We want to bid for the humanoid robots that public research institutes and utilities are starting to buy by tender, for research, walk-round inspection, open days and light handling. It has to be adult size, 1.65 m tall, because it works at people's benches and panels, and it should weigh 55 kg so that two people can move it. They ask for 31 driven axes; the fingers needn't move. It carries 3 kg in each hand with the elbows bent, and can hold that at arm's length for a few seconds. It walks at 5 km/h on flat indoor floors and runs 2 hours on a charge. The supply is 50 V nominal, so that their own technicians may work on it. Changing the battery should take under five minutes with hand tools.

Safety counts in the scoring: an emergency stop on the robot to ISO 13850, another that works from across the room, and the computers must keep logging after a stop. Every lab has a gantry with a 250 mm spreader, two straps and shackles with 12 mm pins, and the robot must hang from it. Spares are priced for ten years, so the fewer kinds of expensive spares, the better our bid.

Plan on 200 a year. We can bid about €60,000 each, so parts and labour have to stay under €35,000, and there is only about €100,000 for tooling in total. We're a machining and assembly shop with three-axis mills and lathes. Anything at an odd angle costs us a special set-up, and we can only afford short-run tools for a handful of pieces.

The designer's answer:

**What the legs have to hold**

I start with weight. The target is 55 kg, but my running sum of the pieces comes to about 61 kg, so I size the joints for 61 kg plus 6 kg in the hands.

On one leg, the hip carries everything but that leg, about 55 kg. The hips stand 138 mm off the middle, and the hanging leg pulls the centre of mass further away, to about 168 mm from the standing hip: 55 × 9.81 × 0.168 = 91 N m. With all the weight on the toe's tip, 150 mm in front of the ankle, the ankle needs 67 × 9.81 × 0.15 = 99 N m. At 5 km/h the foot swings forward at perhaps 2.8 m/s on a leg bent to 0.78 m, or about 205°/s.

In the arm, with the elbow at a right angle, the load lies 363 mm from the elbow: 10.7 N m, and about 15 with the forearm's own weight. At full reach the shoulder sees about 33 N m.

**Three drives for 31 axes**

The axes are six in each leg, seven in each arm, three in the waist and two in the neck. A drive fitted to each joint would be lightest, but the spares list and the price both argue against it. I use three hollow-shaft modules:

- Large, 96 mm across, 63 N m rated and 150 peak: hips and knees, 8 in all.
- Medium, 70 mm, 20 and 55 N m: ankles, waist, shoulders and elbows, 15.
- Small, 50 mm, 6 and 14 N m: wrists and neck, 8.

The medium one can't serve the hip, since 91 is over its 55. Large and medium have two planetary stages, 6 × 5 = 30:1, which I expect to cost less than strain wave gears. The large motor gives 2.33 N m, and 2.33 × 30 × 0.9 = 63. In the small size the same 30:1 would give only 0.17 × 30 × 0.9 = 4.6 N m, so there I pay for a 50:1 strain wave gear.

Each module has a bought frameless motor, a driver board under the end cap, and a steel tube through the middle for the cable. All but one, in the waist, have their own crossed-roller bearing at the output. Housings are turned with all bores in one chucking, which keeps motor and reducer in line without adjustment.

**Hip, knee and ankle**

The hip pitch axis is canted 25° down and outward. Its output face then looks toward the leg, and the bracket to the roll module stays short; a level axis would need an angled arm round the side. The price is angle-plate set-ups for the pelvis and both hip brackets, and some travel: 90° at the motor lifts the thigh only about 80°.

The knee's motor sits on its axis. A crank and rod from the thigh would slim the knee, but over 135° the crank's lever falls to cos 67.5° = 38 % at both ends. Two cheeks carry the shin. The driven one passes its torque through two 6 mm dowels 34 mm apart: 150 / 0.034 = 4.4 kN each, or 73 MPa on 10 mm of aluminium that yields at about 275.

At the ankle, one medium module per axis would give 55 N m where 99 is needed, and would put its mass at the foot. So two medium modules sit in the shin, at 335 and 242 mm above the floor, and push a heel shaft through rods. Together they pitch the foot; opposed, they roll it. With 38 mm cranks and a 40 mm heel lever, pitch gets 2 × 0.9 × 55 × 40 / 37.8 = 105 N m at peak, upright. That is only 6 % over the 99, and the tenth lost in the rods is a guess, so the torque has still to be measured, and the cranks shortened if it falls short. At 55 N m a motor, each 8 mm steel rod carries 1.46 kN; the longer, 274 mm between centres, would buckle at about 5.4 kN. A steel cross with 10 mm pins in bronze bushes joins shin and foot.

**Waist and arms**

Two loaded hands put about 30 N m on the waist before the torso's own offset is counted. One medium module per tilt gives 20, and two large ones would add 1.5 kg in motors, gears and bearings alone. I use the ankle's scheme again: two medium modules in the torso, with 52 mm cranks and short rods, give 47 N m rated in pitch and 46 in roll. They share their range, so full pitch and full roll can't be had together.

A third medium module turns the waist. The upper body rests on a 60 × 76 × 8 crossed-roller bearing, the large module's size, so it adds no new spare. Two bearings on one axis would fight, so plain spacers replace this module's own.

In the arms, forks straddle the modules that bend shoulder, elbow and wrist. An idle bearing on the end cap supports the far cheek. At shoulder and elbow the cable crosses the joint there in a loose turn.

**What is milled, moulded or printed**

At 200 a year the links are milled or turned from 6061, and the torso's front and back plates are laser cut. The yokes' cable holes, at 40°, the knee drive cheeks' gauge holes, at 14°, and the barrels' sleeve screws, at 45°, take special set-ups too. Crosses, pins and rotor shafts are 42CrMo4; the foot plate and output flanges are 7075.

The tooling money decides the covers. Only seven pieces get moulds: chest, back, thigh front and back, shin, battery bay and shoe. The thigh and shin covers are symmetrical, so one mould serves both legs. The covers have 1° of draft, and those of torso and thigh 3° where the mould's halves shut beside a rim. The head's shells, hands, collar, hip guards and caps are sintered in PA12, which needs no tool.

**Power, cables and stopping**

A pack of 50 V and 9.5 Ah holds 475 Wh, so two hours allow 237 W on average. A second pack would double that for another 3.2 kg, which I can't afford. The pack slides in from the back onto a blind-mate socket and is held by four screws.

Cables cross most joints on the axis, through a module's hollow shaft or its end cap's spigot. The leg cables don't at the waist: one is 6.5 mm across, and the waist module's tube is 7 mm inside, so they pass behind the waist in conduits.

A stop button on the back and a radio stop act through two channels on two contactors in series. They open the drive supply only; the computers stay on. Braking energy goes into a resistor from 61 V, so the drive rail can briefly pass 60 V.

**Building and servicing**

Modules are built and calibrated first. Then come the pelvis with waist yaw and hip pitch, the legs with cables threaded as each joint closes, the waist, torso frame and head, and the arms. The torso's covers and the battery go on last. A failed joint is changed as a whole module, and dowels restore its position. A spare that is to turn the waist first gets the spacers in place of its own bearing.

**Check against the brief**

- 31 axes: met. Height: met, 1,650 mm.
- Mass of 55 kg: missed, at about 61 kg by my sum. The milled links must be pocketed further, as far as their strength allows; for what remains of the 6 kg I'd ask the buyer whether two people can still manage.
- 3 kg a hand, elbows bent: shoulder and elbow need 15 N m of their 20. With palms up the wrist's roll axis carries 4.0 N m of its 6 from the load. With palms facing inward its pitch axis sees 5.9 from the load alone, so with the hand's weight it is over its rating. I estimate the waist at about its rating. To be tested for heat with palms up; missed as a steady hold with palms inward, which is short-time only. The small modules must take an 80:1 gear, which gives 6 × 80 / 50 = 9.6 N m with the same motor but only 450°/s; the gear's own rating has to be checked.
- Arm's length: 33 N m at the shoulder is over the rated 20 and under the peak 55, and both arms put 66 on the waist, over its 47 and under its peak of 128. The length of the hold is to be tested.
- 5 km/h: the hip turns at 450°/s where the canted axis needs about 226. I estimate 62 N m RMS at the hip roll with full hands, against 63 rated, so this is to be tested.
- Two hours: to be tested. Computers, cameras, fans and the stop circuit take about 50 W of the 237.
- 50 V nominal: met, but braking can lift the drive rail to 64 V, past the 60 V up to which live parts may usually be touched in the dry. The chopper and the drivers' cut-off must be set below that, or the buyer asked whether the technicians may still work on it.
- Battery change: to be timed.
- Stops: the radio stop and running computers are provided; ISO 13850 is missed as long as a stop drops the robot, and conformity is to be tested once the stop is changed as below. The button also needs a yellow ground, where the model's cover is silver.
- Gantry: met for spacing, pin size and, hanging still, the eyes' strength. Two 14 mm eyes stand 248 mm apart, and the metal beside each hole sees 300 N / 48 mm² = 6 MPa, far under its yield. The jolt of a fall into the straps has to be worked out, as far as the back plate's screws. Whether the labs' shackles pass the openings in the back cover is to be tested.
- Spares: met, with three kinds of drive; their ten-year prices are still to be obtained.
- Cost and tooling: not costed. Before release, parts and labour must be priced against the €35,000, and the moulds against the €100,000. The three modules, planetary gears, seven moulds and printed small covers serve both limits.

The joints have no brakes, which saves mass and money in 31 places. The robot therefore sinks when the drives are cut, and must be started and stopped sitting or on the gantry. An emergency stop in mid-walk would drop it beside whoever pressed the button, so both stops must first let it lower itself to the floor under power, while a safety timer opens the contactors whatever the computers do. The timer's delay has to be worked out, and since a failed drive can still fell the robot, a barrier must keep visitors out of its falling reach. Staff must stay out of it too while the robot is on its feet and off the gantry, and use the radio stop. Standing still on one leg is over the hip's rating, so it is short-time duty too.

I have still to build these changes into the model that follows; it can't be released before that is done and the buyer has answered on the weight.

design.py (build123d, millimetres) builds the pieces and their assembly, and ends with product, the parts list, where each made piece names the folder of its shop programs. Its other words: bodies: what moves as one, the first standing still; joins: how the copies of a body hold; joints: a tree, each at 0 in the pose drawn; loops: pins that close a linkage; couples: gears, screws, belts and cables; cables: drawn only; order: each copy with the way it comes from, and how far; show: about six seconds of the product at work; yearly: how many are made in a year; spec: the ratings, loads, sizes and flows of such a product; drives: what moves each axis; tools: tool points with their payload; balances: it walks, flies, swims or balances; tolerances: datums, sizes and fits that matter, by piece. Part 1 of 4:

FILE: design.py
"""Full-size bipedal humanoid, 31 driven axes. It faces -y; its left side is +x. Left limbs are laid out, right ones mirrored."""

import math
from bisect import bisect_left
from collections import defaultdict
from functools import cache
from itertools import accumulate
from typing import NamedTuple

from build123d import *


# ---- Skeleton ----
HEIGHT = 1650
LEG_X = 138
HIP_X, HIP_Z, HIP_CANT = 124, 942, 25  # output face of the hip pitch module
ROLL_Z, YAW_Z, KNEE_Z, ANKLE_Z = 845, 741, 460, 65
ANKLE_Y = -6
CALF_MOTOR_Z = (335, 242)
WAIST_Z, WAIST_MOTOR_Z = 1085, 1160
SHOULDER_X, SHOULDER_Z = 221, 1380
UPPER_ARM, FOREARM, WRIST = 245, 164, 62  # shoulder to elbow, to wrist pitch, to wrist roll
ARM_SPREAD, ELBOW_BEND = 7, 9
NECK_Z = 1537

# ---- Fits and screws ----
JOURNAL, SNUG, PRESS, TIGHT = 0.01, 0.02, 0.03, 0.09  # interference on the diameter: in a bearing; reamed or bored; ground or pinned; turned in turned
SLIP, BOND = 0.05, 0.06  # play on the diameter
LEAD_IN = 0.5
DOWEL_PLAY = 0.03  # in the holes for two dowels that stand across a pilot: it takes up the scatter of their distance
DOWEL_PROUD, DOWEL_HOLE = 3, 3.8  # how far a locating dowel stands out, and the depth of the blind hole that takes it
WALL = 2.5  # covers
SEAM = 0.4  # between covers
ROOT = 1.3  # radius of their inside corners
DRAFT = math.tan(math.radians(1))  # sides and rims of the moulded covers lean by this
SHUT_OFF = math.tan(math.radians(3))  # and by this where the mould's halves close on each other beside them
THREAD = {  # pitch, clearance hole, counterbore, cap head across, key
    2: (0.4, 2.4, 4.3, 3.8, 1.5), 2.5: (0.45, 2.9, 5, 4.5, 2), 3: (0.5, 3.4, 6, 5.5, 2.5), 4: (0.7, 4.5, 7.5, 7, 3), 5: (0.8, 5.5, 9, 8.5, 4), 6: (1, 6.6, 11, 10, 5), 8: (1.25, 8.5, 15, 13, 6),
    2.9: (1.1, 3.4, 6.5, 5.5, 2)}
STANDARD = {"Screw": "ISO4762 M", "Sunk screw": "ISO10642 M", "Button screw": "ISO7380 M", "Tapping screw": "TAPPING "}
SUNK_HEAD = 2.24  # x d, ISO 10642
BUTTON_HEAD = {3: 5.7, 4: 7.6, 8: 14}
X, Y, Z = Vector(1, 0, 0), Vector(0, 1, 0), Vector(0, 0, 1)
CUT, KEEP = Mode.SUBTRACT, Mode.INTERSECT


def frame(origin=(0, 0, 0), z=Z, y=None):
    z = Vector(z).normalized()
    y = Vector(y).normalized() if y is not None else Y if abs(z.Z) > 0.95 else Z
    return Plane(origin, x_dir=y.cross(z).normalized(), z_dir=z)


def on(base, local):
    """The plane local, carried by the plane base."""
    return Plane(base.location * local.location)


def turn(plane, degrees):
    return Plane(plane.location * Rot(0, 0, degrees))


def polar(radius, degrees):
    return radius * math.cos(math.radians(degrees)), radius * math.sin(math.radians(degrees))


def circle_of(count, pcd, start=90):
    return [polar(pcd / 2, start + 360 * k / count) for k in range(count)]


def both(half):
    """A whole outline from its +x half."""
    return [*half, *((-p[0], *p[1:]) for p in reversed(half) if p[0])]


class Screws(NamedTuple):
    """A set of like screws. A seat's origin is where the head bears; its z points to the driver."""
    d: float
    length: float
    grip: float
    seats: list
    kind: str = "Screw"

    def moved(self, plane):
        return self._replace(seats=[on(plane, s) for s in self.seats])


def seats(points, way):
    return [frame(p, way) for p in points]


def radial_seats(count, d, z, start=45):
    return [frame((x, y, z), (x, y, 0)) for x, y in circle_of(count, d, start)]


# ---- Sketches and features ----
def closed(arcs):
    """A face bounded by arcs (start, middle, end) or points, joined by straight lines."""
    with BuildSketch(mode=Mode.PRIVATE) as sketch:
        with BuildLine():
            for arc, following in zip(arcs, arcs[1:] + arcs[:1]):
                if len(arc) == 3:
                    ThreePointArc(*arc)
                if (arc[-1] - following[0]).length > 1e-6:
                    Line(arc[-1], following[0])
        make_face()
    return sketch.sketch.face()


def corner_arcs(corners, z=0):
    points, arcs = [Vector(c[0], c[1], z) for c in corners], []
    for k, (p, corner) in enumerate(zip(points, corners)):
        radius = corner[2] if len(corner) > 2 else 0
        a, b = (points[k - 1] - p).normalized(), (points[(k + 1) % len(points)] - p).normalized()
        half = math.acos(max(-1, min(1, a.dot(b)))) / 2
        run = radius / math.tan(half)
        arcs.append((p + a * run, p + (a + b).normalized() * (radius / math.sin(half) - radius), p + b * run) if radius else (p,))
    return arcs


def outline(corners):
    """A polygon of corners (u, v) or (u, v, radius)."""
    return closed(corner_arcs(corners))


def oblong(u0, u1, v0, v1, radius=0):
    return outline([(u0, v0, radius), (u1, v0, radius), (u1, v1, radius), (u0, v1, radius)])


def belt(wheels):
    """The outline of a belt run anticlockwise round wheels (u, v, radius); a negative radius is a hollow, 0 a corner."""
    def normal(a, b):
        return math.atan2(b[1] - a[1], b[0] - a[0]) - math.acos((a[2] - b[2]) / math.dist(a[:2], b[:2]))
    arcs = []
    for k, (u, v, r) in enumerate(wheels):
        start, end = normal(wheels[k - 1], wheels[k]), normal(wheels[k], wheels[(k + 1) % len(wheels)])
        sweep_by = (end - start) % math.tau if r > 0 else -((start - end) % math.tau)
        arcs.append(tuple(Vector(u + r * math.cos(start + t * sweep_by), v + r * math.sin(start + t * sweep_by)) for t in ((0, 0.5, 1) if r else (0,))))
    return closed(arcs)


def prism(face, z0, z1, plane=Plane.XY, mode=Mode.ADD):
    extrude(plane.offset(z0) * face, z1 - z0, dir=plane.z_dir, mode=mode)


def along_x(face, x0, x1, mode=Mode.ADD):
    """Extrudes a sketch in y and z."""
    prism(face, x0, x1, Plane.YZ, mode)


def along_y(face, y0, y1, mode=Mode.ADD):
    """Extrudes a sketch in x and z."""
    prism(face, -y1, -y0, Plane.XZ, mode)


def rod(d, z0, z1, plane=Plane.XY, at=(0, 0)):
    return Solid.make_cylinder(d / 2, abs(z1 - z0), on(plane, Plane((*at, min(z0, z1)))))


def boss(d, z0, z1, plane=Plane.XY, at=((0, 0),), mode=Mode.ADD):
    add([rod(d, z0, z1, plane, p) for p in at], mode=mode)


def bore(d, z0, z1, plane=Plane.XY, at=((0, 0),)):
    boss(d, z0, z1, plane, at, CUT)


def bevelled(profile):
    """The points (radius, z) of a profile of corners (diameter, z) or (diameter, z, chamfer)."""
    points, corners = [Vector(p[0] / 2, p[1]) for p in profile], []
    for k, p in enumerate(points):
        ends = [p + (points[(k + i) % len(points)] - p).normalized() * profile[k][2] for i in (-1, 1)] if len(profile[k]) > 2 else [p]
        corners += [(e.X, e.Y) for e in ends]
    return corners


def turned(profile, plane=Plane.XY, mode=Mode.ADD):
    revolve(on(plane, Plane.XZ) * outline(bevelled(profile)), Axis(plane.origin, plane.z_dir), mode=mode)


def ring(inner, outer, z0, z1, *edge):
    turned([(inner, z0, *edge), (outer, z0, *edge), (outer, z1, *edge), (inner, z1, *edge)])


def lead_in(d, z, way, plane=Plane.XY):
    """Chamfers the mouth of a bore that runs from z on that way along the plane's z."""
    turned([(0, z), (d + 2 * LEAD_IN, z), (d, z + way * LEAD_IN), (0, z + way * LEAD_IN)], plane, CUT)


def tapered(d, z0, z1, plane):
    """A moulded pin or post that widens from d at z0 toward z1."""
    start = frame(plane.offset(z0).origin, plane.z_dir * (z1 - z0), plane.y_dir)
    return Solid.make_cone(d / 2, d / 2 + abs(z1 - z0) * DRAFT, abs(z1 - z0), start)


def towers(screws, height, wall=2):
    """Reach in from a moulded cover to what it is screwed to."""
    return [tapered(THREAD[screws.d][2] + 2 * wall, -screws.grip, height, s) for s in screws.seats]


def round_roots(room, seats):
    """Fillets the edges at which the towers on these seats meet the wall of a cover's room."""
    near = lambda edge, seat: all(math.hypot(*tuple(seat.to_local_coords(edge @ t))[:2]) < 8 and seat.to_local_coords(edge @ t).Z > 0 for t in (0, 0.3, 0.6, 1))
    fillet([e for e in room.edges().filter_by(GeomType.LINE, reverse=True) if any(near(e, s) for s in seats)], ROOT)


def wells(screws, height):
    _, hole, counterbore, _, _ = THREAD[screws.d]
    add([tapered(hole, -screws.grip - 0.5, 0.1, s) for s in screws.seats] + [tapered(counterbore, 0, height, s) for s in screws.seats], mode=CUT)


def clearance_holes(screws, sink=0):
    """Through holes, counterbored as far as sink above the seat, or countersunk."""
    _, hole, counterbore, _, _ = THREAD[screws.d]
    add([rod(hole, -screws.grip - 0.5, 0.1, s) for s in screws.seats], mode=CUT)
    if screws.kind == "Sunk screw":
        head = SUNK_HEAD * screws.d
        add([Solid.make_cone(0.5, head / 2 + 0.5, head / 2, s.offset(0.5 - head / 2)) for s in screws.seats], mode=CUT)
    elif sink:
        add([rod(counterbore, 0, sink, s) for s in screws.seats], mode=CUT)


def tapped_holes(screws, through=0):
    """Threads 1.5 pitches past the tip, drilled 2 pitches further; or tapped through a wall of that thickness."""
    pitch = THREAD[screws.d][0]
    depth = screws.grip + through + 0.5 if through else screws.length + 1.5 * pitch
    add([rod(screws.d, -depth, 0.5 - screws.grip, s) for s in screws.seats], mode=CUT)
    if not through:
        add([rod(round(screws.d - pitch, 2), -depth - 2 * pitch, -depth, s) for s in screws.seats], mode=CUT)


def unit_holes(screws):
    """The tapped holes of a bought unit."""
    add([rod(screws.d, -screws.length - 1, -screws.grip, s) for s in screws.seats], mode=CUT)


def pin_holes(d, length, seats):
    """Blind and tight, for dowels whose inner ends are the seats; each ends in the drill's point."""
    d -= SNUG
    for seat in seats:
        turned([(0, -0.7 - 0.3 * d), (d, -0.7), (d, length), (0, length)], seat, CUT)


def skin(rows, corners, wall=0, steps=24, plane=Plane.XY):
    """A smooth solid along the plane's z through rows (z, sizes...); corners(sizes...) gives each section, anticlockwise. With wall: the room inside."""
    rates = [[(v - u) / (b[0] - a[0]) for u, v in zip(a, b)] for a, b in zip(rows, rows[1:])]
    slopes = [rates[0], *([2 * p * q / (p + q) if p * q > 0 else 0 for p, q in zip(a, b)] for a, b in zip(rates, rates[1:])), rates[-1]]

    def section(z):
        k = max([0] + [i for i in range(len(rates)) if rows[i][0] <= z])
        h = rows[k + 1][0] - rows[k][0]
        t = (z - rows[k][0]) / h
        return corners(*[(1 + 2 * t) * (1 - t) ** 2 * a + t * (1 - t) ** 2 * h * p + t * t * (3 - 2 * t) * b + t * t * (t - 1) * h * q for a, b, p, q in zip(rows[k], rows[k + 1], slopes[k], slopes[k + 1])][1:])

    def inset(z):
        here, above, sides = section(z), section(z + 0.1), []
        for k in range(len(here)):
            a, b, a2, b2 = (Vector(*s[i][:2]) for s in (here, above) for i in (k - 1, k))
            inward = Z.cross(b - a).normalized()
            depth = wall * math.hypot(1, ((a2 + b2 - a - b) / 0.2).dot(inward))
            sides.append((inward, inward.dot(a) + depth, depth))
        return [((c * m.Y - d * n.Y) / n.cross(m).Z, (d * n.X - c * m.X) / n.cross(m).Z, max(corner[2] - (s + t) / 2, 1)) for (n, c, s), (m, d, t), corner in zip(sides, sides[1:] + sides[:1], here)]

    heights = [rows[0][0] + (rows[-1][0] - rows[0][0]) * k / 400 for k in range(401)]
    moves = (math.hypot(b - a, max(math.dist(p[:2], q[:2]) for p, q in zip(section(a), section(b)))) for a, b in zip(heights, heights[1:]))
    run, wires = [0, *accumulate(moves)], []
    for z in (heights[min(bisect_left(run, run[-1] * k / steps), 400)] for k in range(steps + 1)):
        arcs = corner_arcs(inset(z) if wall else section(z), z)
        wires.append(plane * Wire([edge for arc, following in zip(arcs, arcs[1:] + arcs[:1]) for edge in (Edge.make_three_point_arc(*arc), Edge.make_line(arc[-1], following[0]))]))
    return Solid.make_loft(wires)


def grooves(line, width, floor):
    """What to cut from a cover's front for a sunk line (x, z, radius) and its mirror image; floor is the cover's skin, less their depth."""
    with BuildPart(mode=Mode.PRIVATE) as cut:
        for side in (-1, 1):
            along_y(outline([(side * (x + way * width / 2), z, *r) for way in (-1, 1) for x, z, *r in line[::way]]), -120, -30)
        add(floor, mode=CUT)
    return cut.part


def rounded(half, y0, y1, front, back):
    """A section 2 x half wide from y0 to y1, with its front and back corner radii."""
    return [(half, y0, front), (half, y1, back), (-half, y1, back), (-half, y0, front)]


def edges_at(part, axis, value):
    """The outer edges of the flat faces that lie across the axis at that value."""
    return [e for f in part.faces().filter_by(axis).filter_by_position(axis, value - 0.01, value + 0.01) for e in f.outer_wire().edges()]


@cache
def make_screw(kind, d, length):
    head, key = THREAD[d][3:]
    with BuildPart() as screw:
        if kind == "Sunk screw":
            top, key = 0, 0.65 * d
            turned([(0, 0), (SUNK_HEAD * d, 0), (d, (1 - SUNK_HEAD) * d / 2), (d, -length), (0, -length)])
        elif kind == "Button screw":
            top, key, head = 0.55 * d, 0.63 * d, BUTTON_HEAD[d]
            turned([(0, top), (0.8 * d, top), (0.9 * head, 0.4 * top), (head, 0.15 * top), (head, 0), (d, 0), (d, -length), (0, -length)])
        elif kind == "Tapping screw":
            top = 2.4
            turned([(0, top), (head, top, 1), (head, 0), (d, 0), (d, 2.3 - length), (0.6, -length), (0, -length)])
        else:
            top = d
            turned([(0, top), (head, top), (head, 0), (d, 0), (d, -length), (0, -length)])
        prism(outline(circle_of(6, key / math.cos(math.pi / 6))), top - 0.45 * d, top, mode=CUT)
    return screw.part


@cache
def dowel(d, length):
    with BuildPart() as pin:
        turned([(0, 0), (d, 0, d / 10), (d, length, d / 10), (0, length)])
    return pin.part


# ---- Joint modules: three sizes serve all 31 axes. The housing's front face is z = 0 and the output points to +z. Insides
class Stage(NamedTuple):
    """A planetary stage with a fixed ring. Its planets are drawn at their root circles, sun and ring at their tips"""
    module: float
    sun: int  # teeth
    ring: int
    planets: int
    face: float

    ratio = property(lambda s: 1 + s.ring // s.sun)
    sun_tip = property(lambda s: s.module * (s.sun + 2))
    ring_tip = property(lambda s: s.module * (s.ring - 2))
    planet_root = property(lambda s: s.module * ((s.ring - s.sun) / 2 - 2.5))
    places = property(lambda s: circle_of(s.planets, s.module * (s.ring + s.sun) / 2, 0))


class Module(NamedTuple):
    name: str
    d: float  # housing
    seat: float  # thickness of the link's plate that it is screwed to
    pilot: float
    flange: float
    hub: float  # pilot of the output flange
    lip: float
    roller: tuple  # crossed-roller bearing: bore, outside, width
    gear: tuple  # reducer: length, thickness of its output disc, and how far that reaches into the bearing
    stages: tuple  # from the motor on; none in a strain wave gear
    motor: tuple  # air gap diameter, length of the stack
    ball: tuple  # rotor bearings: name, bore, outside
    nose: float  # seat of the sun's hub on the rotor shaft
    plate: float  # thickness of the bearing plate's rim
    tube: tuple  # cable tube: outside, inside
    tracks: tuple  # outside of the encoder rings: the output's, the rotor's
    room: float  # above the driver board
    floor: float  # of the end cap
    sockets: tuple  # radius of the rim socket's mouth and of the inner one's; the width of the cap's windows, and how far they reach behind a mouth
    pads: tuple  # angles on the driver board at which plate and cap clamp it
    wave: float  # sheet of the wave spring
    phase: tuple  # motor leads: diameter, radius on which they lie, their holes
    output: tuple  # screws: d, length, grip, count, circle
    mount: tuple
    clamp: tuple  # screws that draw the reducer against the output bearing: d, length, circle
    pin: tuple  # two dowels through reducer, housing and seat: diameter, length
    key: tuple  # one through the reducer's output, flange and link
    rated: float  # N m at the output
    peak: float
    speed: float
    grams: tuple  # stator, rotor, reducer case, reducer output, output bearing

    ratio = property(lambda m: math.prod(s.ratio for s in m.stages) if m.stages else FLEXSPLINE_TEETH // 2)
    face = property(lambda m: m.seat + 1)
    gear_front = property(lambda m: -m.lip - m.roller[2])
    gear_back = property(lambda m: m.gear_front - m.gear[0])
    gear_wall = property(lambda m: m.gear_back + 1.5)
    shoulder = property(lambda m: m.gear_front - 1)  # the reducer's flange stays CLAMP_GAP clear of it
    flange_back = property(lambda m: m.gear_front + m.gear[2])
    disc_back = property(lambda m: m.flange_back - m.gear[1])
    stack_front = property(lambda m: m.gear_back - 0.5 - WINDING)
    stack_back = property(lambda m: m.stack_front - m.motor[1])
    motor_back = property(lambda m: m.stack_back - WINDING)
    plate_front = property(lambda m: m.motor_back - 0.5)
    board = property(lambda m: m.plate_front - m.plate)
    ball_front = property(lambda m: m.gear_wall - m.nose)  # the outer faces of the two rotor bearings
    ball_back = property(lambda m: m.board + ENCODER_ROOM)
    rotor_hub = property(lambda m: m.ball_front - BALL_WIDTH - 1.1)
    back = property(lambda m: m.board - BOARD_THICK - m.room - m.floor)
    width = property(lambda m: m.face - m.back)
    gear_d = property(lambda m: m.d - 5)  # the housing's bore widens in three steps
    stator_d = property(lambda m: m.d - 4)
    plate_d = property(lambda m: m.d - 2)
    race_split = property(lambda m: m.roller[0] + 0.4 * (m.roller[1] - m.roller[0]))
    ball_seat = property(lambda m: m.ball[2] - SNUG)  # of an idle bearing, whose outer ring turns
    rotor_seat = property(lambda m: m.ball[2] + SNUG)  # of a rotor bearing, whose inner ring turns
    tube_d = property(lambda m: m.tube[0] - SLIP)
    pin_places = property(lambda m: circle_of(2, m.clamp[2]))
    key_places = property(lambda m: circle_of(2, m.output[4], 0))  # a link has both holes, as it serves left or right
    plate_pin = property(lambda m: frame((0, PLATE_PIN[1] - m.d / 2, m.board + min(m.plate - 1.8, 4)), -Y))
    cap_places = property(lambda m: [polar(m.d / 2 - 6, angle) for angle in m.pads])  # on the driver board
    plug = property(lambda m: XT30_PROUD if m is LARGE else 0)  # how far the leads start from a socket's mouth
    socket = property(lambda m: m.d / 2 - 7)  # radius at which a lead leaves the rim plug
    lead = property(lambda m: m.board - BOARD_THICK - m.room / 2)  # height at which leads leave the sockets

    @property
    def output_screws(m):
        d, length, grip, count, pcd = m.output
        return Screws(d, length, grip, seats([(*p, m.face + grip) for p in circle_of(count, pcd, 180 / count)], Z))

    @property
    def mount_screws(m):
        d, length, grip, count, pcd = m.mount
        return Screws(d, length, grip, seats([(*p, grip) for p in circle_of(count, pcd, 90 + 180 / count)], Z))

    @property
    def clamp_screws(m):
        (d, length, pcd), grip = m.clamp, CLAMP_GAP - m.shoulder
        if m.stages:
            return Screws(d, length, grip, seats([(*p, 0) for p in circle_of(6, pcd, 15)], Z), "Sunk screw")
        return Screws(d, length, grip - 2.2, seats([(*p, -2.2) for p in circle_of(4, pcd, 20)], Z))

    @property
    def cap_screws(m):
        grip = m.board - m.back - 2.7
        return Screws(2.5, 10 if grip > 5 else 8, grip, seats([(-x, y, m.board - grip) for x, y in m.cap_places], -Z))


BALL_WIDTH, ENCODER_ROOM, BOARD_THICK, WINDING = 5, 6.5, 1.6, 3
UNDER_BOARD = 1.8  # free for parts and live copper, and the encoder chips' air gap
PILOT_HEIGHT, SPIGOT_HEIGHT, CLAMP_GAP = 2, 6, 0.2
SLOT_PLAY = 0.3  # between a reducer's dowel and the end of its slot
SUN_STRAIN = 1 / 400  # the sun gear's interference, which holds over twice the motor's peak torque
FLEXSPLINE, FLEXSPLINE_TEETH = 35, 100  # size 14, in a ring with two teeth more
WAVE_ROOM, WAVE_WIDTH, WAVE_PRELOAD = 1, 2, 0.6
XT30_PROUD = 8  # a seated XT30 plug, 12.4 long, stands this far out of its socket
PLATE_PIN, TUBE_BUSH = (2, 4), 4
BOARD_PAD, ROOM_CORNER = (17, 7), 3.2
PHASE_ANGLES, THERMISTOR_ANGLE = (-46, -25, -4), -125  # on the driver board, which faces backward
LARGE = Module("Large", 96, 7, 75, 64, 30, 2.5, roller=(60, 76, 8), gear=(23, 7, 3), stages=(Stage(0.5, 34, 170, 3, 4), Stage(0.8, 24, 96, 4, 10)), motor=(66, 20), ball=("6803", 17, 26), nose=8, plate=5,
               tube=(13, 12), tracks=(26, 48), room=4.4, floor=2, sockets=(25, 24, 36, 14), pads=(-90, 30, 150), wave=0.35, phase=(3, 38, 4), output=(5, 25, 4, 6, 48), mount=(4, 10, 2.8, 6, 86), clamp=(3, 16, 85), pin=(4, 20), key=(5, 22),
               rated=63, peak=150, speed=450, grams=(442, 147, 290, 400, 95))
MEDIUM = Module("Medium", 70, 6, 51, 43, 20, 2, roller=(40, 56, 8), gear=(18.5, 6.5, 3), stages=(Stage(0.4, 30, 150, 3, 3), Stage(0.5, 24, 96, 4, 8)), motor=(46, 12), ball=("6801", 12, 21), nose=4, plate=5,
                tube=(8, 7), tracks=(19, 40), room=3.4, floor=1.5, sockets=(25, 14, 30, 8), pads=(-90, 30, 150), wave=0.25, phase=(2.3, 27.5, 3.5), output=(4, 22, 3.5, 6, 32), mount=(3, 8, 2.8, 6, 61), clamp=(3, 16, 61), pin=(3, 20), key=(4, 20),
                rated=20, peak=55, speed=540, grams=(160, 55, 180, 150, 60))
SMALL = Module("Small", 50, 5, 36, 27, 12, 2, roller=(25, 36, 5), gear=(13, 6, 1.5), stages=(), motor=(32, 8), ball=("6800", 10, 19), nose=4, plate=8.5,
               tube=(6, 5), tracks=(16, 30), room=3.4, floor=1.5, sockets=(15, 12.5, 15, 2), pads=(-64, 30, 150), wave=0.22, phase=(1.7, 18.5, 3), output=(3, 20, 3.3, 4, 19), mount=(2.5, 6, 2.3, 4, 43), clamp=(2, 10, 41.5), pin=(2.5, 16), key=(2.5, 20),
               rated=6, peak=14, speed=720, grams=(55, 22, 65, 30, 16))
MODULES = (LARGE, MEDIUM, SMALL)


def mount_holes(m, plane=Plane.XY):
    clearance_holes(m.mount_screws.moved(plane), m.seat)
    bore(m.pin[0] + DOWEL_PLAY, -0.5, m.seat + 0.5, plane, m.pin_places)


def module_seat(m, plane):
    """Pilot bore, dowel holes and counterbored holes in the plate that carries a module."""
    bore(m.pilot + SLIP, -0.5, m.seat + 0.5, plane)
    lead_in(m.pilot + SLIP, 0, 1, plane)
    mount_holes(m, plane)


def output_seat(m, plane, thick, screws=None):
    """Pilot recess, dowel holes and counterbored holes in the link that a module drives."""
    bore(m.hub + SLIP, m.face, m.face + PILOT_HEIGHT + 0.3, plane)
    lead_in(m.hub + SLIP, m.face, 1, plane)
    bore(m.key[0] + SNUG, m.face, m.face + DOWEL_HOLE, plane, m.key_places)
    clearance_holes(screws or m.output_screws.moved(plane), thick)


def housing_profile(m):
    """The bearing plate stops on the step behind the stator, a flat land 0.6 wide."""
    seal, end, stator = m.pilot - 4, m.board + 1.2, m.stator_d + BOND
    return [(seal, PILOT_HEIGHT, 0.4), (m.pilot, PILOT_HEIGHT, LEAD_IN), (m.pilot, 0), (m.d, 0, LEAD_IN), (m.d, end, 0.2), (m.plate_d, end, 0.3), (m.plate_d, m.plate_front), (stator, m.plate_front, 0.1),
            (stator, m.stack_front), (m.gear_d, m.stack_front, 0.2), (m.gear_d, m.shoulder), (m.roller[1], m.shoulder, LEAD_IN), (m.roller[1], -m.lip), (seal, -m.lip)]


@cache
def make_housing(m):
    notch = PLATE_PIN[0] / 2 + SLIP
    with BuildPart() as housing:
        turned(housing_profile(m))
        tapped_holes(m.mount_screws)
        clearance_holes(m.clamp_screws, 3)
        bore(m.pin[0] - SNUG, m.shoulder, 0, at=m.pin_places)
        prism(oblong(-notch, notch, -m.d, 0), m.board, m.plate_pin.origin.Z + notch + 0.2, mode=CUT)  # clocks the bearing plate, and the stator while it is bonded
    return housing.part


def flange_profile(m):
    """Its back stays clear of the reducer's output, so that the output screws clamp the bearing's inner ring between the two shoulders."""
    top, tube, journal, back = m.face + PILOT_HEIGHT, m.tube_d - PRESS, m.roller[0] + SNUG, m.flange_back + CLAMP_GAP
    return [(m.tube[1], top, LEAD_IN), (m.hub, top, LEAD_IN), (m.hub, m.face), (m.flange, m.face, 0.3), (m.flange, -m.lip, 0.1), (journal, -m.lip), (journal, back, LEAD_IN),
            (tube, back, LEAD_IN), (tube, m.seat - 1), (m.tube[1], m.seat - 1)]


@cache
def make_output_flange(m):
    with BuildPart() as flange:
        turned(flange_profile(m))
        clearance_holes(m.output_screws._replace(grip=m.width))
        bore(m.key[0] - SNUG, m.flange_back, m.face, at=m.key_places[:1])
    return flange.part


@cache
def make_cable_tube(m):
    """Pressed into the output flange, and guided by a bush in the rotor shaft's tail."""
    with BuildPart() as tube:
        ring(m.tube[1], m.tube_d, m.board + UNDER_BOARD + 0.5, m.seat - 1)
    return tube.part


@cache
def make_tube_bush(m):
    with BuildPart() as bush:
        ring(m.tube[0], m.tube[0] + 1, m.ball_back - 2, m.ball_back - 2 + TUBE_BUSH, 0.15)
    return bush.part


def rotor_shaft_rounds(m, spare=0):
    """Diameter, start and end of what is ground: the sun gear's seat and both journals."""
    journal, nose = m.ball[1] + JOURNAL + spare, m.gear_wall if m.stages else m.disc_back - 0.5
    return (m.ball[1] - 1 + spare, m.ball_front + 0.2, nose), (journal, m.ball_front - BALL_WIDTH, m.ball_front + 0.2), (journal, m.ball_back - 0.3, m.ball_back + BALL_WIDTH)


def rotor_shaft_profile(m, spare=0):
    (seat, sun, nose), (journal, front, _), (_, end, rear) = rotor_shaft_rounds(m, spare)
    inside, body, collar, stub, tail = m.tube[0] + 1, m.ball[1] + 2.5, m.ball[1] + 5, m.ball[1] - 1, m.ball_back - 2
    return [(inside, nose), (seat, nose, 0.3), (seat, sun), (journal, sun, 0.2), (journal, front), (body, front), (body, front - 0.3),
            (collar, front - 0.3), (collar, m.rotor_hub), (body, m.rotor_hub), (body, rear, 0.3), (journal, rear),
            (journal, end, 0.2), (stub, end), (stub, tail, 0.3), (inside, tail)]


@cache
def make_rotor_shaft(m):
    with BuildPart() as shaft:
        turned(rotor_shaft_profile(m))
    return shaft.part


def bearing_plate_profile(m):
    """Dished, so that its bearing lies inside the rotor."""
    outside, recess, hub, lip = m.plate_d + TIGHT, m.tracks[1] + 2, m.ball[2] + 4, m.ball[2] - 3
    front, dish = m.ball_back + BALL_WIDTH, max(m.ball_back + 1, m.plate_front + 0.5)
    return [(m.rotor_seat, front, 0.3), (hub, front), (hub, dish), (m.motor[0] - 1, dish), (m.motor[0] - 1, m.plate_front), (outside, m.plate_front, 0.3), (outside, m.board, 0.3),
            (recess, m.board), (recess, m.ball_back - 1), (lip, m.ball_back - 1), (lip, m.ball_back), (m.rotor_seat, m.ball_back)]


def board_room(m):
    """On both sides of the driver board, but for the three pads between which it is clamped."""
    with BuildSketch(mode=Mode.PRIVATE) as room:
        Circle(m.d / 2 - 2.3 - ROOM_CORNER)
        with Locations([Location(polar(m.d / 2 - 1, 180 - angle), 180 - angle) for angle in m.pads]):
            SlotOverall(*(size + 2 * ROOM_CORNER for size in BOARD_PAD), mode=CUT)
        offset(amount=ROOM_CORNER)
    return room.sketch


@cache
def make_bearing_plate(m):
    room = board_room(m)
    with BuildPart() as plate:
        turned(bearing_plate_profile(m))
        prism(room, m.board, m.board + UNDER_BOARD, mode=CUT)
        bore(m.phase[2], m.board, m.plate_front, at=[polar(m.phase[1], 180 - angle) for angle in (*PHASE_ANGLES, THERMISTOR_ANGLE)])
        tapped_holes(m.cap_screws, m.plate)
        bore(PLATE_PIN[0] - SNUG, 0, PLATE_PIN[1], m.plate_pin)
    return plate.part


@cache
def make_driver_board(m):
    with BuildPart() as board:
        ring(m.tube[0] + 3, m.d - 5, 0, BOARD_THICK)
        bore(2.7, 0, BOARD_THICK, at=m.cap_places)
        bore(m.phase[0] - 0.8, 0, BOARD_THICK, at=[polar(m.phase[1], angle) for angle in PHASE_ANGLES])
    return board.part


def end_cap_profile(m):
    rim, tip, top, inside = m.board + 0.8, m.back - SPIGOT_HEIGHT, m.board - BOARD_THICK, m.plate_d + TIGHT + SLIP
    way, floor, spigot = m.tube[0] + 1, m.back + m.floor, m.ball[1] - SNUG  # the cable's way is bevelled at both mouths; an idle bearing slides onto the spigot
    return [(inside, rim, 0.2), (m.d, rim, 0.2), (m.d, m.back, 0.8), (m.ball[1] + 2.5, m.back), (m.ball[1] + 2.5, m.back - 1), (spigot, m.back - 1), (spigot, tip, 0.3),
            (way, tip, 0.8), (way, floor - 1), (way + 2, floor), (way + 2, top), (inside, top)]


@cache
def make_end_cap(m):
    """Its spigot guards the cable, and carries the idle bearing where a fork straddles the module.
    Both sockets lie open to a finger: before the inner one the window leaves 13.75 for an XT30 plug, or about 6 for a flat Pico-Lock plug, whose leads pass under the spigot."""
    top, room, (rim, inner, width, behind) = m.board - BOARD_THICK, board_room(m), m.sockets
    near = m.ball[1] / 2 + 1.75
    with BuildPart() as cap:
        turned(end_cap_profile(m))
        prism(room, m.back + m.floor, top, mode=CUT)
        prism(oblong(-width / 2, width / 2, max(near, rim - behind - 1), m.d, 3.2), m.back, top, mode=CUT)
        prism(oblong(-width / 2, width / 2, -inner - behind, -near, 3.2), m.back, top, mode=CUT)
        clearance_holes(m.cap_screws, 3)
    return cap.part


@cache
def make_stator(m):
    inside, front, head = m.motor[0] + 0.5, m.stack_front + WINDING, m.stator_d - 4
    with BuildPart() as stator:
        turned([(inside, front, 1), (head, front, 1), (head, m.stack_front), (m.stator_d, m.stack_front, 0.2), (m.stator_d, m.stack_back), (head, m.stack_back), (head, m.motor_back, 1), (inside, m.motor_back, 1)])
    return stator.part


@cache
def make_rotor(m):
    hub, end, outside, rim = m.ball[1] + 2.5 + BOND, m.ball_back + BALL_WIDTH + 0.5, m.motor[0] - 0.5, m.motor[0] * 0.86
    with BuildPart() as rotor:
        turned([(hub, m.rotor_hub, 0.3), (rim, m.rotor_hub), (rim, m.stack_front), (outside, m.stack_front), (outside, m.stack_back), (rim, m.stack_back), (rim, m.rotor_hub - 1.5),
                (hub + 4, m.rotor_hub - 1.5), (hub + 4, end), (hub, end)])
    return rotor.part


@cache
def make_reducer_case(m):
    """Its nose clamps the output bearing's outer ring; the boss on its back holds the front rotor bearing.
    The housing's bore centres it, so the two dowels lie in radial slots, whose flanks carry the torque."""
    slot = (m.pin[0] + SNUG) / 2
    nose, flange, outside = m.race_split + 3.6, m.shoulder - CLAMP_GAP, m.gear_d - SLIP
    lip, spring, end = m.ball[2] - 5, m.ball_front + WAVE_ROOM, m.ball_front - BALL_WIDTH
    rings = [s.ring_tip for s in m.stages] or [FLEXSPLINE + 0.6]
    body, between = min(outside - 1, max(rings) + 8), m.disc_back - m.stages[-1].face - 0.5 if m.stages else m.gear_wall
    teeth = [(rings[0], m.gear_wall), *([(rings[0], between), (rings[-1], between)] if rings[0] != rings[-1] else []), (rings[-1], m.disc_back + 1.3)]
    with BuildPart() as case:
        turned([(nose, m.gear_front), (m.roller[1] - 1, m.gear_front), (m.roller[1] - 1, flange), (outside, flange, 0.3), (outside, flange - 6.5), (body, flange - 6.5), (body, m.gear_back),
                (m.ball[2] + 4, m.gear_back), (m.ball[2] + 4, end), (m.rotor_seat, end, 0.3), (m.rotor_seat, spring), (lip, spring), (lip, m.gear_wall), *teeth, (nose, m.disc_back + 1.3)])
        unit_holes(m.clamp_screws)
        for way in (1, -1):
            prism(belt([(0, way * (m.clamp[2] / 2 - SLOT_PLAY), slot), (0, way * m.d / 2, slot)]), DOWEL_PROUD - m.pin[1] - 0.3, flange, mode=CUT)
    return case.part


@cache
def make_reducer_output(m):
    """Both planet carriers with the second sun, drawn as one piece: simplified. In the small size, the flexspline."""
    inside, end = m.tube[0] + 1, m.gear_wall + 0.5
    with BuildPart() as output:
        turned([(inside, m.flange_back), (m.roller[0], m.flange_back, 0.3), (m.roller[0], m.gear_front), (m.roller[0] + 4, m.gear_front), (m.roller[0] + 4, m.disc_back), (inside, m.disc_back)])
        unit_holes(carrier_screws(m))
        bore(m.key[0] + SNUG, m.face + DOWEL_PROUD - m.key[1] - 0.2, m.flange_back, at=m.key_places[:1])
        if m.stages:
            first, second = m.stages
            boss(second.planet_root, m.disc_back - second.face, m.disc_back, at=second.places)
            ring(inside, second.sun_tip, m.disc_back - second.face, m.disc_back - 0.3)
            ring(inside, second.ring_tip - 2, end + first.face, m.disc_back - second.face)
            boss(first.planet_root, end, end + first.face, at=first.places)
        else:
            turned([(m.roller[0] + 2, m.disc_back + 1), (FLEXSPLINE, m.disc_back + 1), (FLEXSPLINE, end), (FLEXSPLINE - 1, end), (FLEXSPLINE - 1, m.disc_back), (m.roller[0] + 2, m.disc_back)])
    return output.part


def carrier_screws(m):
    """The output screws, as the reducer sees them."""
    return m.output_screws._replace(grip=m.output[2] + m.face - m.flange_back)


@cache
def make_reducer_input(m):
    """The first sun with its hub, or the wave generator of the small size."""
    seat, start, end = m.ball[1] - 1, m.ball_front + 0.2, m.gear_wall + 0.5
    with BuildPart() as sun:
        if m.stages:
            first, fit, hub = m.stages[0], seat - round(seat * SUN_STRAIN, 2), m.ball[1] + 2.5
            turned([(fit, start, 0.2), (hub, start), (hub, end - 0.1), (first.sun_tip, end - 0.1), (first.sun_tip, end + first.face - 0.2, 0.2), (m.tube[0] + 0.5, end + first.face - 0.2),
                    (m.tube[0] + 0.5, m.gear_wall + 0.1), (fit, m.gear_wall + 0.1)])
        else:
            ring(seat + BOND, FLEXSPLINE - 1.4, end, m.disc_back - 0.5, 0.3)
    return sun.part


@cache
def make_wave_spring(m):
    """Three waves, drawn free. It preloads the rotor bearings with 24 to 31 N through the front one's outer ring, which is free to slide."""
    r, low, high = m.ball[2] / 2 - 0.2, m.ball_front - WAVE_PRELOAD / 2, m.ball_front + WAVE_ROOM + WAVE_PRELOAD / 2 - m.wave
    waves = [(-r - 1, low), (1.5 - r, low), (-r / 2, high), (r / 2, low), (r - 1.5, high), (r + 1, high)]
    with BuildPart() as spring:
        along_y(outline([*waves, *((x, z + m.wave) for x, z in reversed(waves))]), -r - 1, r + 1)
        boss(2 * r, low - 1, high + 1, mode=KEEP)
        bore(2 * (r - WAVE_WIDTH), low - 1, high + 1)
    return spring.part


@cache
def make_output_bearing_inner(m):
    with BuildPart() as race:
        ring(m.roller[0], m.race_split - 0.1, m.gear_front, -m.lip, 0.3)
    return race.part


@cache
def make_output_bearing_outer(m):
    with BuildPart() as race:
        ring(m.race_split + 0.1, m.roller[1], m.gear_front, -m.lip, 0.3)
    return race.part


@cache
def make_ball_bearing_inner(m):
    with BuildPart() as race:
        ring(m.ball[1], m.ball[1] + 2.9, 0, BALL_WIDTH, 0.3)
    return race.part


@cache
def make_ball_bearing_outer(m):
    with BuildPart() as race:
        ring(m.ball[1] + 3.3, m.ball[2], 0, BALL_WIDTH, 0.3)
    return race.part


@cache
def make_lip_seal(m):
    top, outside = PILOT_HEIGHT - 0.5, m.pilot - 4
    with BuildPart() as seal:
        turned([(m.flange + 1, top), (outside, top), (outside, top - 3), (outside - 1.5, top - 3), (outside - 1.5, top - 1), (m.flange + 2, top - 1), (m.flange, top - 2.8), (m.flange, top - 1.8)])
    return seal.part


@cache
def make_motor_encoder_ring(m):
    """It has the motor's poles, so it gives the electrical angle, and its field dies away before the output's chip."""
    z, hub, outside, track = m.ball_back, m.ball[1] - 1 + BOND, m.tracks[1], m.board + UNDER_BOARD
    with BuildPart() as magnet:
        turned([(hub, z - 0.3, 0.2), (hub + 3.5, z - 0.3), (hub + 3.5, z - 1.3), (outside, z - 1.3), (outside, track), (outside - 6, track), (outside - 6, z - 2), (hub, z - 2)])
    return magnet.part


@cache
def make_output_encoder_ring(m):
    """Two poles: it gives the joint's angle at power-up. A lip seats it on the tube's end."""
    track, seat = m.board + UNDER_BOARD, m.tube_d + BOND
    with BuildPart() as magnet:
        turned([(m.tube[1], track), (m.tracks[0], track), (m.tracks[0], m.ball_back - 2.5), (seat, m.ball_back - 2.5, 0.2), (seat, track + 0.5), (m.tube[1], track + 0.5)])
    return magnet.part


# ---- Pelvis: origin midway between the hip pitch outputs ----
DECK, PELVIS_FLOOR, PELVIS_HALF = 82, -27, 57
HIP_TUBE, HIP_TUBE_LENGTH, HIP_STEP = 110, 64, 34
CANT = polar(1, -HIP_CANT)
HIP_FACE = frame((HIP_X, 0, 0), (CANT[0], 0, CANT[1]), Y)
HIP_PITCH = HIP_FACE.offset(-LARGE.face)
WAIST_SINK, WAIST_CUP, WAIST_HUB, WAIST_WAY = 14, 82, 10, 10  # the yaw module hangs in a cup, under a large crossed-roller bearing that alone guides its output and carries the upper body
WAIST_YAW = frame((0, 0, DECK - WAIST_SINK), Z, Y)
WAIST_HUB_TOP, WAIST_RING_TOP = MEDIUM.face + WAIST_HUB, WAIST_SINK + MEDIUM.seat
WAIST_BEARING = Plane.XY.offset(WAIST_HUB_TOP + LARGE.lip)
FRAME_PIN, RING_CIRCLE = (4, 12), 102.5
RING_PINS = circle_of(2, RING_CIRCLE)  # two dowels carry a large module's torque from its ring into pelvis or thigh
RING = {LARGE: (HIP_TUBE, Screws(3, 10, 3.8, seats([(*p, 3.8) for p in circle_of(8, RING_CIRCLE, 22.5)], Z))),
        MEDIUM: (102, Screws(4, 16, MEDIUM.seat, seats([(*p, WAIST_RING_TOP) for p in circle_of(8, 91, 22.5)], Z), "Sunk screw"))}
IMU_SCREWS = Screws(3, 10, 6, seats([(0, y, PELVIS_FLOOR) for y in (-15, 15)], -Z), "Sunk screw")
PELVIS_COVER_SCREWS = Screws(3, 8, WALL, seats([(x, -36, PELVIS_FLOOR - WALL) for x in (-12, 12)], -Z), "Sunk screw")
PELVIS_BACK_SCREWS = Screws(3, 10, 4, seats([(x, PELVIS_HALF + 4, z) for x, z in both([(33, -15), (69.5, 63)])], Y))
HARNESS_PORT = (30, 44)  # x, z of the holes in the back cover
GROMMET_HOLE, GROMMET_GROOVE, COVER_RISE = 12, 4, 8
LEG_LOOM = 6.5  # round and sleeved from the power board to the hip: two wires of 2.7 and a CAN pair


def grommet(inside):
    """Origin in the outer face of its wall."""
    inner = -GROMMET_GROOVE
    with BuildPart() as rubber:
        turned([(inside, 2, 0.5), (15, 2, 0.7), (15, 0), (GROMMET_HOLE, 0), (GROMMET_HOLE, inner), (14, inner), (14, inner - 2, 0.9), (inside, inner - 2, 0.5)])
    return rubber.part


@cache
def make_harness_grommet():
    return grommet(LEG_LOOM)


@cache
def make_plate_grommet():
    return grommet(9)


def flipped(plane):
    """The same place on the robot's right side."""
    across = lambda v: Vector(-v.X, v.Y, v.Z)
    return Plane(across(plane.origin), x_dir=-across(plane.x_dir), z_dir=across(plane.z_dir))


def pelvis_outline(depth, bottom, top, radius=0):
    """Between two heights, and two faces that lie square to the hip axes, depth behind the housings' fronts."""
    x = lambda z: HIP_X - (LARGE.face + depth + z * CANT[1]) / CANT[0]
    return outline(both([(x(bottom), bottom, radius), (x(top), top, radius)]))


def mounting_ring_profile(m):
    """The medium one is the waist's cup. It ends short of the bearing's outer ring."""
    pilot, outside, race, top = m.pilot + SLIP, RING[m][0], WAIST_HUB_TOP - LARGE.roller[2], WAIST_HUB_TOP - CLAMP_GAP
    if m is LARGE:
        return [(pilot, 0, LEAD_IN), (outside, 0, 0.3), (outside, m.seat, LEAD_IN), (pilot, m.seat, 0.3)]
    return [(pilot, 0, LEAD_IN), (WAIST_CUP - SLIP, 0, LEAD_IN), (WAIST_CUP - SLIP, WAIST_SINK), (outside, WAIST_SINK, 0.3), (outside, top, 0.3),
            (LARGE.roller[1], top, LEAD_IN), (LARGE.roller[1], race), (m.d, race), (m.d, m.seat), (pilot, m.seat, 0.3)]


@cache
def make_mounting_ring(m):
    with BuildPart() as plate:
        turned(mounting_ring_profile(m))
        mount_holes(m)
        clearance_holes(RING[m][1]._replace(kind="Screw"), m.seat * (m is LARGE))
        if m is LARGE:
            bore(FRAME_PIN[0] - SNUG, 0, m.seat, at=RING_PINS)
    return plate.part


def ring_seat(plane):
    """Threads and dowel holes under a large mounting ring."""
    tapped_holes(RING[LARGE][1].moved(plane))
    bore(FRAME_PIN[0] + DOWEL_PLAY, LARGE.seat - FRAME_PIN[1] - 0.8, 0, plane, RING_PINS)


OUTPUT_SPACERS = {"inner": (MEDIUM.roller[0] + SNUG - PRESS, MEDIUM.roller[0] + 5), "outer": (MEDIUM.roller[1] - 6, MEDIUM.roller[1] - SLIP)}  # inside and outside


def output_spacer_profile(which):
    inside, outside = OUTPUT_SPACERS[which]
    return [(inside, MEDIUM.gear_front, 0.3), (outside, MEDIUM.gear_front, 0.3), (outside, -MEDIUM.lip, 0.3), (inside, -MEDIUM.lip, 0.3)]


@cache
def make_output_spacer(which):
    """The waist's yaw module has two plain rings in place of its own output bearing, so its planet carrier floats on the waist's bearing."""
    with BuildPart() as spacer:
        turned(output_spacer_profile(which))
    return spacer.part


@cache
def make_waist_clamp_ring():
    with BuildPart() as clamp:
        ring(MEDIUM.d, RING[MEDIUM][0], WAIST_HUB_TOP, WAIST_RING_TOP)
        clearance_holes(RING[MEDIUM][1])
    return clamp.part


def waist_hub_profile():
    m, top, race = MEDIUM, WAIST_HUB_TOP + PILOT_HEIGHT, WAIST_HUB_TOP - LARGE.roller[2]
    recess, journal, face = m.face + PILOT_HEIGHT + 0.3, LARGE.roller[0] + SNUG, WAIST_HUB_TOP - CLAMP_GAP
    return [(m.hub + SLIP, m.face, LEAD_IN), (LARGE.flange, m.face, 0.3), (LARGE.flange, race), (journal, race), (journal, face, LEAD_IN), (m.hub, face), (m.hub, top, LEAD_IN),
            (WAIST_WAY, top, LEAD_IN), (WAIST_WAY, recess), (m.hub + SLIP, recess)]


@cache
def make_waist_hub():
    """It ends short of the bearing's inner ring."""
    with BuildPart() as hub:
        turned(waist_hub_profile())
        clearance_holes(MEDIUM.output_screws.moved(Plane.XY.offset(WAIST_HUB))._replace(grip=20))
        for fit, place in zip((SNUG, -SNUG), MEDIUM.key_places):
            bore(FRAME_PIN[0] + fit, MEDIUM.face, WAIST_HUB_TOP, at=[place])
    return hub.part


@cache
def make_pelvis():
    with BuildPart() as pelvis:
        along_y(pelvis_outline(HIP_TUBE_LENGTH, PELVIS_FLOOR, DECK), -PELVIS_HALF, PELVIS_HALF)
        along_x(outline(both([(PELVIS_HALF, PELVIS_FLOOR), (PELVIS_HALF, DECK, 6)])), -HIP_X, HIP_X, KEEP)
        for hip in (HIP_PITCH, flipped(HIP_PITCH)):
            boss(HIP_TUBE, -HIP_STEP, 0, hip)
            boss(HIP_TUBE + 2, -HIP_TUBE_LENGTH, -HIP_STEP, hip)
        along_y(pelvis_outline(HIP_TUBE_LENGTH + 8, PELVIS_FLOOR + 6, DECK - 10, 8.5), -PELVIS_HALF, PELVIS_HALF, CUT)
        for hip in (HIP_PITCH, flipped(HIP_PITCH)):
            bore(LARGE.d + 0.2, LARGE.back - 1, 0, hip)
            lead_in(LARGE.d + 0.2, 0, -1, hip)
            ring_seat(hip)
        bore(WAIST_CUP, DECK - 10, DECK)
        lead_in(WAIST_CUP, DECK, -1)
        tapped_holes(RING[MEDIUM][1].moved(WAIST_YAW), 10)
        clearance_holes(IMU_SCREWS)
        tapped_holes(PELVIS_COVER_SCREWS, 6)
        tapped_holes(PELVIS_BACK_SCREWS)
    return pelvis.part


@cache
def make_pelvis_front_cover():
    """A raised shield, with a flap that is screwed on from below."""
    face, top = -PELVIS_HALF, DECK - 6
    shield = lambda edge, rise=0: outline(both([(44 - 0.7 * edge, PELVIS_FLOOR - WALL + edge, 6), (76 - 1.2 * edge, top - edge / 3 - rise / 2, 6)]))
    with BuildPart() as cover:
        for rise, mode in ((0, Mode.ADD), (WALL, CUT)):
            loft([Plane.XZ.offset(-face + out) * shield(edge, rise) for out, edge in ((0, 1.6 * rise), (COVER_RISE - rise, 11 + 0.6 * rise))], mode=mode)
        along_y(shield(1.2), face - COVER_RISE - 1, face + 1, KEEP)  # a blunt rim
        prism(oblong(-22, 22, face - 1, -28, 0.9), PELVIS_FLOOR - WALL, PELVIS_FLOOR)
        clearance_holes(PELVIS_COVER_SCREWS)
        vee = [(28, DECK), (11, 19, 10), (-11, 19, 10), (-28, DECK), (-24.5, DECK), (-8.5, 22.5, 7), (8.5, 22.5, 7), (24.5, DECK)]
        along_y(outline(vee), -PELVIS_HALF - 9, -PELVIS_HALF - 6.7, CUT)
        along_y(oblong(-1, 1, 4, 20), -PELVIS_HALF - 9, -PELVIS_HALF - 6.7, CUT)
    return cover.part


@cache
def make_pelvis_back_cover():
    """A plate that anchors the conduits of both legs."""
    with BuildPart() as cover:
        along_y(pelvis_outline(HIP_TUBE_LENGTH - 1, PELVIS_FLOOR, DECK - 6, 4), PELVIS_HALF, PELVIS_HALF + GROMMET_GROOVE)
        bore(GROMMET_HOLE, -100, 0, Plane.XZ, both([HARNESS_PORT]))
        clearance_holes(PELVIS_BACK_SCREWS)
    return cover.part


@cache
def make_inertial_unit():
    with BuildPart() as unit:
        prism(oblong(-14, 14, -19, 19, 3), PELVIS_FLOOR + 6, PELVIS_FLOOR + 20)
        add([rod(3, -12, -6, s) for s in IMU_SCREWS.seats], mode=CUT)
    return unit.part


# ---- Hip: origin on the roll axis ----
YOKE_FACE, YOKE_THICK, HIP_RADIUS, YOKE_BASE, YOKE_TOP, YOKE_ROOT = -62, 12, 51.5, 112, -62, 23
HIP_FOOT = on(Plane((-LEG_X, 0, HIP_Z - ROLL_Z)), HIP_FACE)
HIP_ROLL = frame((0, YOKE_FACE + YOKE_THICK + LARGE.face, 0), -Y, Z)
HIP_YAW = frame((0, 0, YAW_Z - ROLL_Z - LARGE.face), Z, Y)
BRACKET_FRONT, BRACKET_WALL, BRACKET_BACK, FOOT_RADIUS = YOKE_FACE + YOKE_THICK + 1, -33, 40, 49
ROLL_CUFF_BACK, ROLL_CUFF_TOP, ROLL_CUFF_ROOT = -18, 27.5, 10.5  # y of the cuff's rim; where it meets the foot, under the pitch axis, and the radius there
HIP_GUARD_SCREWS = Screws(3, 8, 2, seats([HIP_FOOT.from_local_coords((x, BRACKET_BACK + 2, 5)) for x in (0, 45)], Y), "Sunk screw")


def hip_outline(inset=0):
    """Seen from the front: from the canted foot down to the roll barrel."""
    at = lambda x, z: tuple(HIP_FOOT.from_local_coords((x, 0, z)))[::2]
    return belt([(0, 0, HIP_RADIUS - inset), (*polar(HIP_RADIUS + 15.5, 49), -15 - inset), (*at(-FOOT_RADIUS - 2, 9 - inset), 0), (*at(-FOOT_RADIUS - 2, inset), 0), (*at(62, inset), 0)])


def hip_plan(inset=0, back=BRACKET_BACK):
    """Seen along the pitch axis: round above, like the barrel that it continues."""
    r = FOOT_RADIUS - inset
    return outline([(-r, BRACKET_FRONT, r - 0.5), (160, BRACKET_FRONT), (160, back), (-r, back, r - 12)])

def roll_cuff_zone(grow=0):
    """Seen from the front: the part of the bracket that lies clear under the pitch screws."""
    at = lambda x, z: tuple(HIP_FOOT.from_local_coords((x, 0, z)))[::2]
    top = ROLL_CUFF_TOP - grow
    return outline([at(0, -5), at(160, -5), at(160, 130), at(top, 130), (*at(top, 9), ROLL_CUFF_ROOT), at(0, 9)])


@cache
def make_hip_bracket_left():
    """A cuff round the roll motor leads the pitch moment from the motor's seat into the foot."""
    with BuildPart() as bracket:
        along_y(hip_outline(), BRACKET_WALL, ROLL_CUFF_BACK)
        along_y(roll_cuff_zone(), BRACKET_WALL, ROLL_CUFF_BACK, KEEP)
        along_y(hip_outline(), BRACKET_FRONT, BRACKET_WALL)
        prism(oblong(-FOOT_RADIUS, 50, BRACKET_FRONT, BRACKET_BACK), 0, 9, HIP_FOOT)
        prism(hip_plan(), -5, 130, HIP_FOOT, KEEP)
        bore(LARGE.d + 1, LARGE.back - 20, 0, HIP_ROLL)
        module_seat(LARGE, HIP_ROLL)
        output_seat(LARGE, turn(HIP_FOOT, 30).offset(-LARGE.face), 9)
        bore(14, 0, 9, HIP_FOOT)
        tapped_holes(HIP_GUARD_SCREWS)
    return bracket.part


@cache
def make_hip_guard_left():
    with BuildPart() as room:
        along_y(hip_outline(2), BRACKET_WALL, BRACKET_BACK)
        prism(hip_plan(2), -5, 130, HIP_FOOT, KEEP)
        prism(oblong(-60, 50.3, -60, BRACKET_BACK), -5, 9.3, HIP_FOOT)
        prism(oblong(-60, -18, 0, 60), -5, 9.3, HIP_FOOT)  # the back ends blunt, before it runs out to a feather
    with BuildPart() as guard:
        along_y(hip_outline(), BRACKET_WALL + SEAM, BRACKET_BACK + 2)
        prism(hip_plan(0, BRACKET_BACK + 2), -5, 130, HIP_FOOT, KEEP)
        add(room.part, mode=CUT)
        along_y(roll_cuff_zone(SEAM), BRACKET_WALL, ROLL_CUFF_BACK + SEAM, CUT)
        bore(26, -BRACKET_BACK - 3, 0, Plane.XZ)
        for angle in range(0, 360, 30):  # vents behind the roll motor
            prism(oblong(22, 44, -2.5, 2.5, 2.4), -1, 3, turn(frame((0, BRACKET_BACK, 0), Y), angle), CUT)
        clearance_holes(HIP_GUARD_SCREWS)
    return guard.part


@cache
def make_hip_yoke_left():
    bottom = YAW_Z - ROLL_Z
    with BuildSketch() as pocket:  # leaves a rim, and a solid root for the face
        Circle(YOKE_BASE / 2 - 6)
        add(oblong(-60, 60, -60, -31), mode=CUT)
        fillet(pocket.vertices().filter_by(lambda v: v.Y < -30), 11)
    with BuildPart() as yoke:
        along_y(outline(both([(HIP_RADIUS, YOKE_TOP - 12), (HIP_RADIUS, HIP_RADIUS, HIP_RADIUS)])), YOKE_FACE, YOKE_FACE + YOKE_THICK)
        fillet([e for e in edges_at(yoke, Axis.Y, YOKE_FACE) if e.center().Z > YOKE_TOP], 6)
        prism(oblong(-60, 60, -70, 0), YOKE_TOP - 12, YOKE_TOP, mode=CUT)
        prism(belt([(0, 0, YOKE_BASE / 2), (-YOKE_ROOT, YOKE_FACE + 25, 25), (YOKE_ROOT, YOKE_FACE + 25, 25)]), bottom, YOKE_TOP)
        prism(pocket.sketch, bottom + 10, YOKE_TOP, mode=CUT)
        output_seat(LARGE, HIP_ROLL, YOKE_THICK)
        output_seat(LARGE, HIP_YAW, 10)
        bore(14, bottom, YOKE_TOP)
        bore(12, -20, 30, frame((YOKE_ROOT, YOKE_FACE + 25, YOKE_TOP - 17), (*polar(1, -40), 0)))  # cable access, on the outer front corner
    return yoke.part


# ---- Thigh: origin on the knee axis ----
THIGH_TOP = YAW_Z - KNEE_Z - LARGE.face  # front face of the yaw module
CUP_FLOOR, CUP_BOTTOM, CUP_D = THIGH_TOP - 82, THIGH_TOP - 88, 101
KNEE_HALF, KNEE_RADIUS, BLADE_HALF, CHEEK_THICK = 55, 51, 21, 12
BLADE_ROOT = 20  # radius in which the blade's back runs into the knee's barrel
THIGH_YAW, YAW_OUTPUT = (frame((0, 0, THIGH_TOP), Z, notch) for notch in (X, Y))
KNEE = frame((-KNEE_HALF + CHEEK_THICK + LARGE.face, 0, 0), -X, (0, *polar(1, 120)))
CUP_ROWS, CUP_PIN = (-34, 20), (6, 14)  # in each row, a dowel between two screws locates the cup and carries the yaw torque
CUP_SCREWS = Screws(5, 16, 6, seats([(x, y, CUP_FLOOR) for x in (-12, 12) for y in CUP_ROWS], Z))
CUP_PINS = seats([(0, y, CUP_FLOOR - 1 - CUP_PIN[1]) for y in CUP_ROWS], Z)
THIGH_ROWS = [  # z, half width, front, seam, back, front radius, back radius
    (8, 25, -62, -50, -10, 14, 8), (60, 28, -68, -42, 0, 18, 10), (110, 35, -72, -19, 14, 27, 18), (150, 46, -72, 0, 39, 42, 36), (186, 55, -68, 0, 55, 53, 53),
    (235, 57.5, -63, 0, 57.5, 56, 56), (THIGH_TOP + 9, 57.5, -58, 0, 57.5, 56, 56)]
THIGH_COVER_SCREWS = Screws(2.9, 13, WALL, seats([(x, -38, 160) for x in (-31, 31)], Y), "Tapping screw")
THIGH_FRONT_SCREW = Screws(3, 8, 3, seats([(0, -58.5, 38)], -Y))
THIGH_BACK_SCREW = Screws(3, 8, 3, seats([(0, 31, 172)], Y))
CUP_PROFILE = [(LARGE.d + 0.2, THIGH_TOP, LEAD_IN), (HIP_TUBE - 1, THIGH_TOP, 0.3), (HIP_TUBE - 1, THIGH_TOP - 11.5), (CUP_D, THIGH_TOP - 15.5), (CUP_D, CUP_BOTTOM, 2),
               (25, CUP_BOTTOM, LEAD_IN), (25, CUP_FLOOR), (LARGE.d + 0.2, CUP_FLOOR)]


@cache
def make_thigh_cup():
    with BuildPart() as cup:
        turned(CUP_PROFILE)
        ring_seat(THIGH_YAW)
        clearance_holes(CUP_SCREWS)
        add([rod(CUP_PIN[0] + SNUG, 0, CUP_PIN[1] + 1, s) for s in CUP_PINS], mode=CUT)
        bore(13, CUP_BOTTOM, CUP_FLOOR, at=both([(40, 0)]))
    return cup.part


@cache
def make_thigh_blade_left():
    with BuildSketch() as side:
        add(outline([(-55.5, 26, 40), polar(KNEE_RADIUS, 186), (-16, 36), (0, 115, 60), (28, 165, 20), (28, CUP_BOTTOM), (-44, CUP_BOTTOM), (-58, 130, 100), (-55.5, 60, 100)]))
        Circle(KNEE_RADIUS)
        fillet(side.vertices().filter_by(lambda v: abs(Vector(v).length - KNEE_RADIUS) < 0.01 and v.Y > 30), BLADE_ROOT)
    with BuildPart() as blade:
        along_x(side.sketch, -BLADE_HALF, BLADE_HALF)
        boss(2 * KNEE_RADIUS - 2, KNEE.origin.X - LARGE.seat, -BLADE_HALF, Plane.YZ)
        along_x(outline([(-36, 22), (-8, 30), (-20, 58, 20), (-7, 117, 40), (21, 168, 6.5), (-43, 168, 6.5), (-52, 128, 60), (-43, 60, 60)]), -BLADE_HALF + 5, BLADE_HALF, CUT)
        along_y(oblong(-14, 14, -15, 9, 3.2), -60, 1.4 - KNEE_RADIUS, CUT)  # recess under the cover's tip
        bore(LARGE.d + 0.5, LARGE.back, 0, KNEE)
        module_seat(LARGE, KNEE)
        tapped_holes(CUP_SCREWS)
        pin_holes(*CUP_PIN, CUP_PINS)
        tapped_holes(THIGH_BACK_SCREW)
        tapped_holes(THIGH_FRONT_SCREW)
    return blade.part


def thigh_front(half, front, seam, back, front_radius, back_radius):
    return both([(half - DRAFT * (seam - front), front, front_radius), (half + DRAFT * (30 - seam), 30, 5)])


def thigh_back(half, front, seam, back, front_radius, back_radius):
    return both([(half + DRAFT * (seam + 70), -70, 5), (half - DRAFT * (back - seam), back, back_radius)])


THIGH_SEAM = [(-54, 12), (-45, 56), (0, 145, 20), (0, THIGH_TOP + 7)]  # y and z; it slants forward to the knee
THIGH_FLUTE = [(16, 42), (22, 84, 100), (31, 120)]


def thigh_side(seam, far):
    """A cover seen from the side: from its seam, both rims lean in."""
    (low_y, low), (top_y, top) = seam[0], seam[-1]
    return outline([(far, low + abs(far - low_y) * SHUT_OFF), *seam, (far, top - abs(far - top_y) * SHUT_OFF)])


THIGH_FRONT_SIDE, THIGH_BACK_SIDE = thigh_side(THIGH_SEAM, -100), thigh_side(THIGH_SEAM[1:], 100)


@cache
def make_thigh_front_cover():
    grip = THIGH_COVER_SCREWS.grip
    with BuildPart() as room:
        add(skin(THIGH_ROWS, thigh_front, WALL))
        add(towers(THIGH_FRONT_SCREW, 20) + [tapered(6.4, -grip, -40, s) for s in THIGH_COVER_SCREWS.seats], mode=CUT)
    with BuildPart() as cover:
        add(skin(THIGH_ROWS, thigh_front))
        along_x(THIGH_FRONT_SIDE, -70, 70, KEEP)
        add(room.part, mode=CUT)
        add(grooves(THIGH_FLUTE, 4, skin(THIGH_ROWS, thigh_front, 0.8)), mode=CUT)
        add([tapered(1.8, -grip - 18, 0, s) for s in THIGH_COVER_SCREWS.seats], mode=CUT)
        wells(THIGH_FRONT_SCREW, 20)
    return cover.part
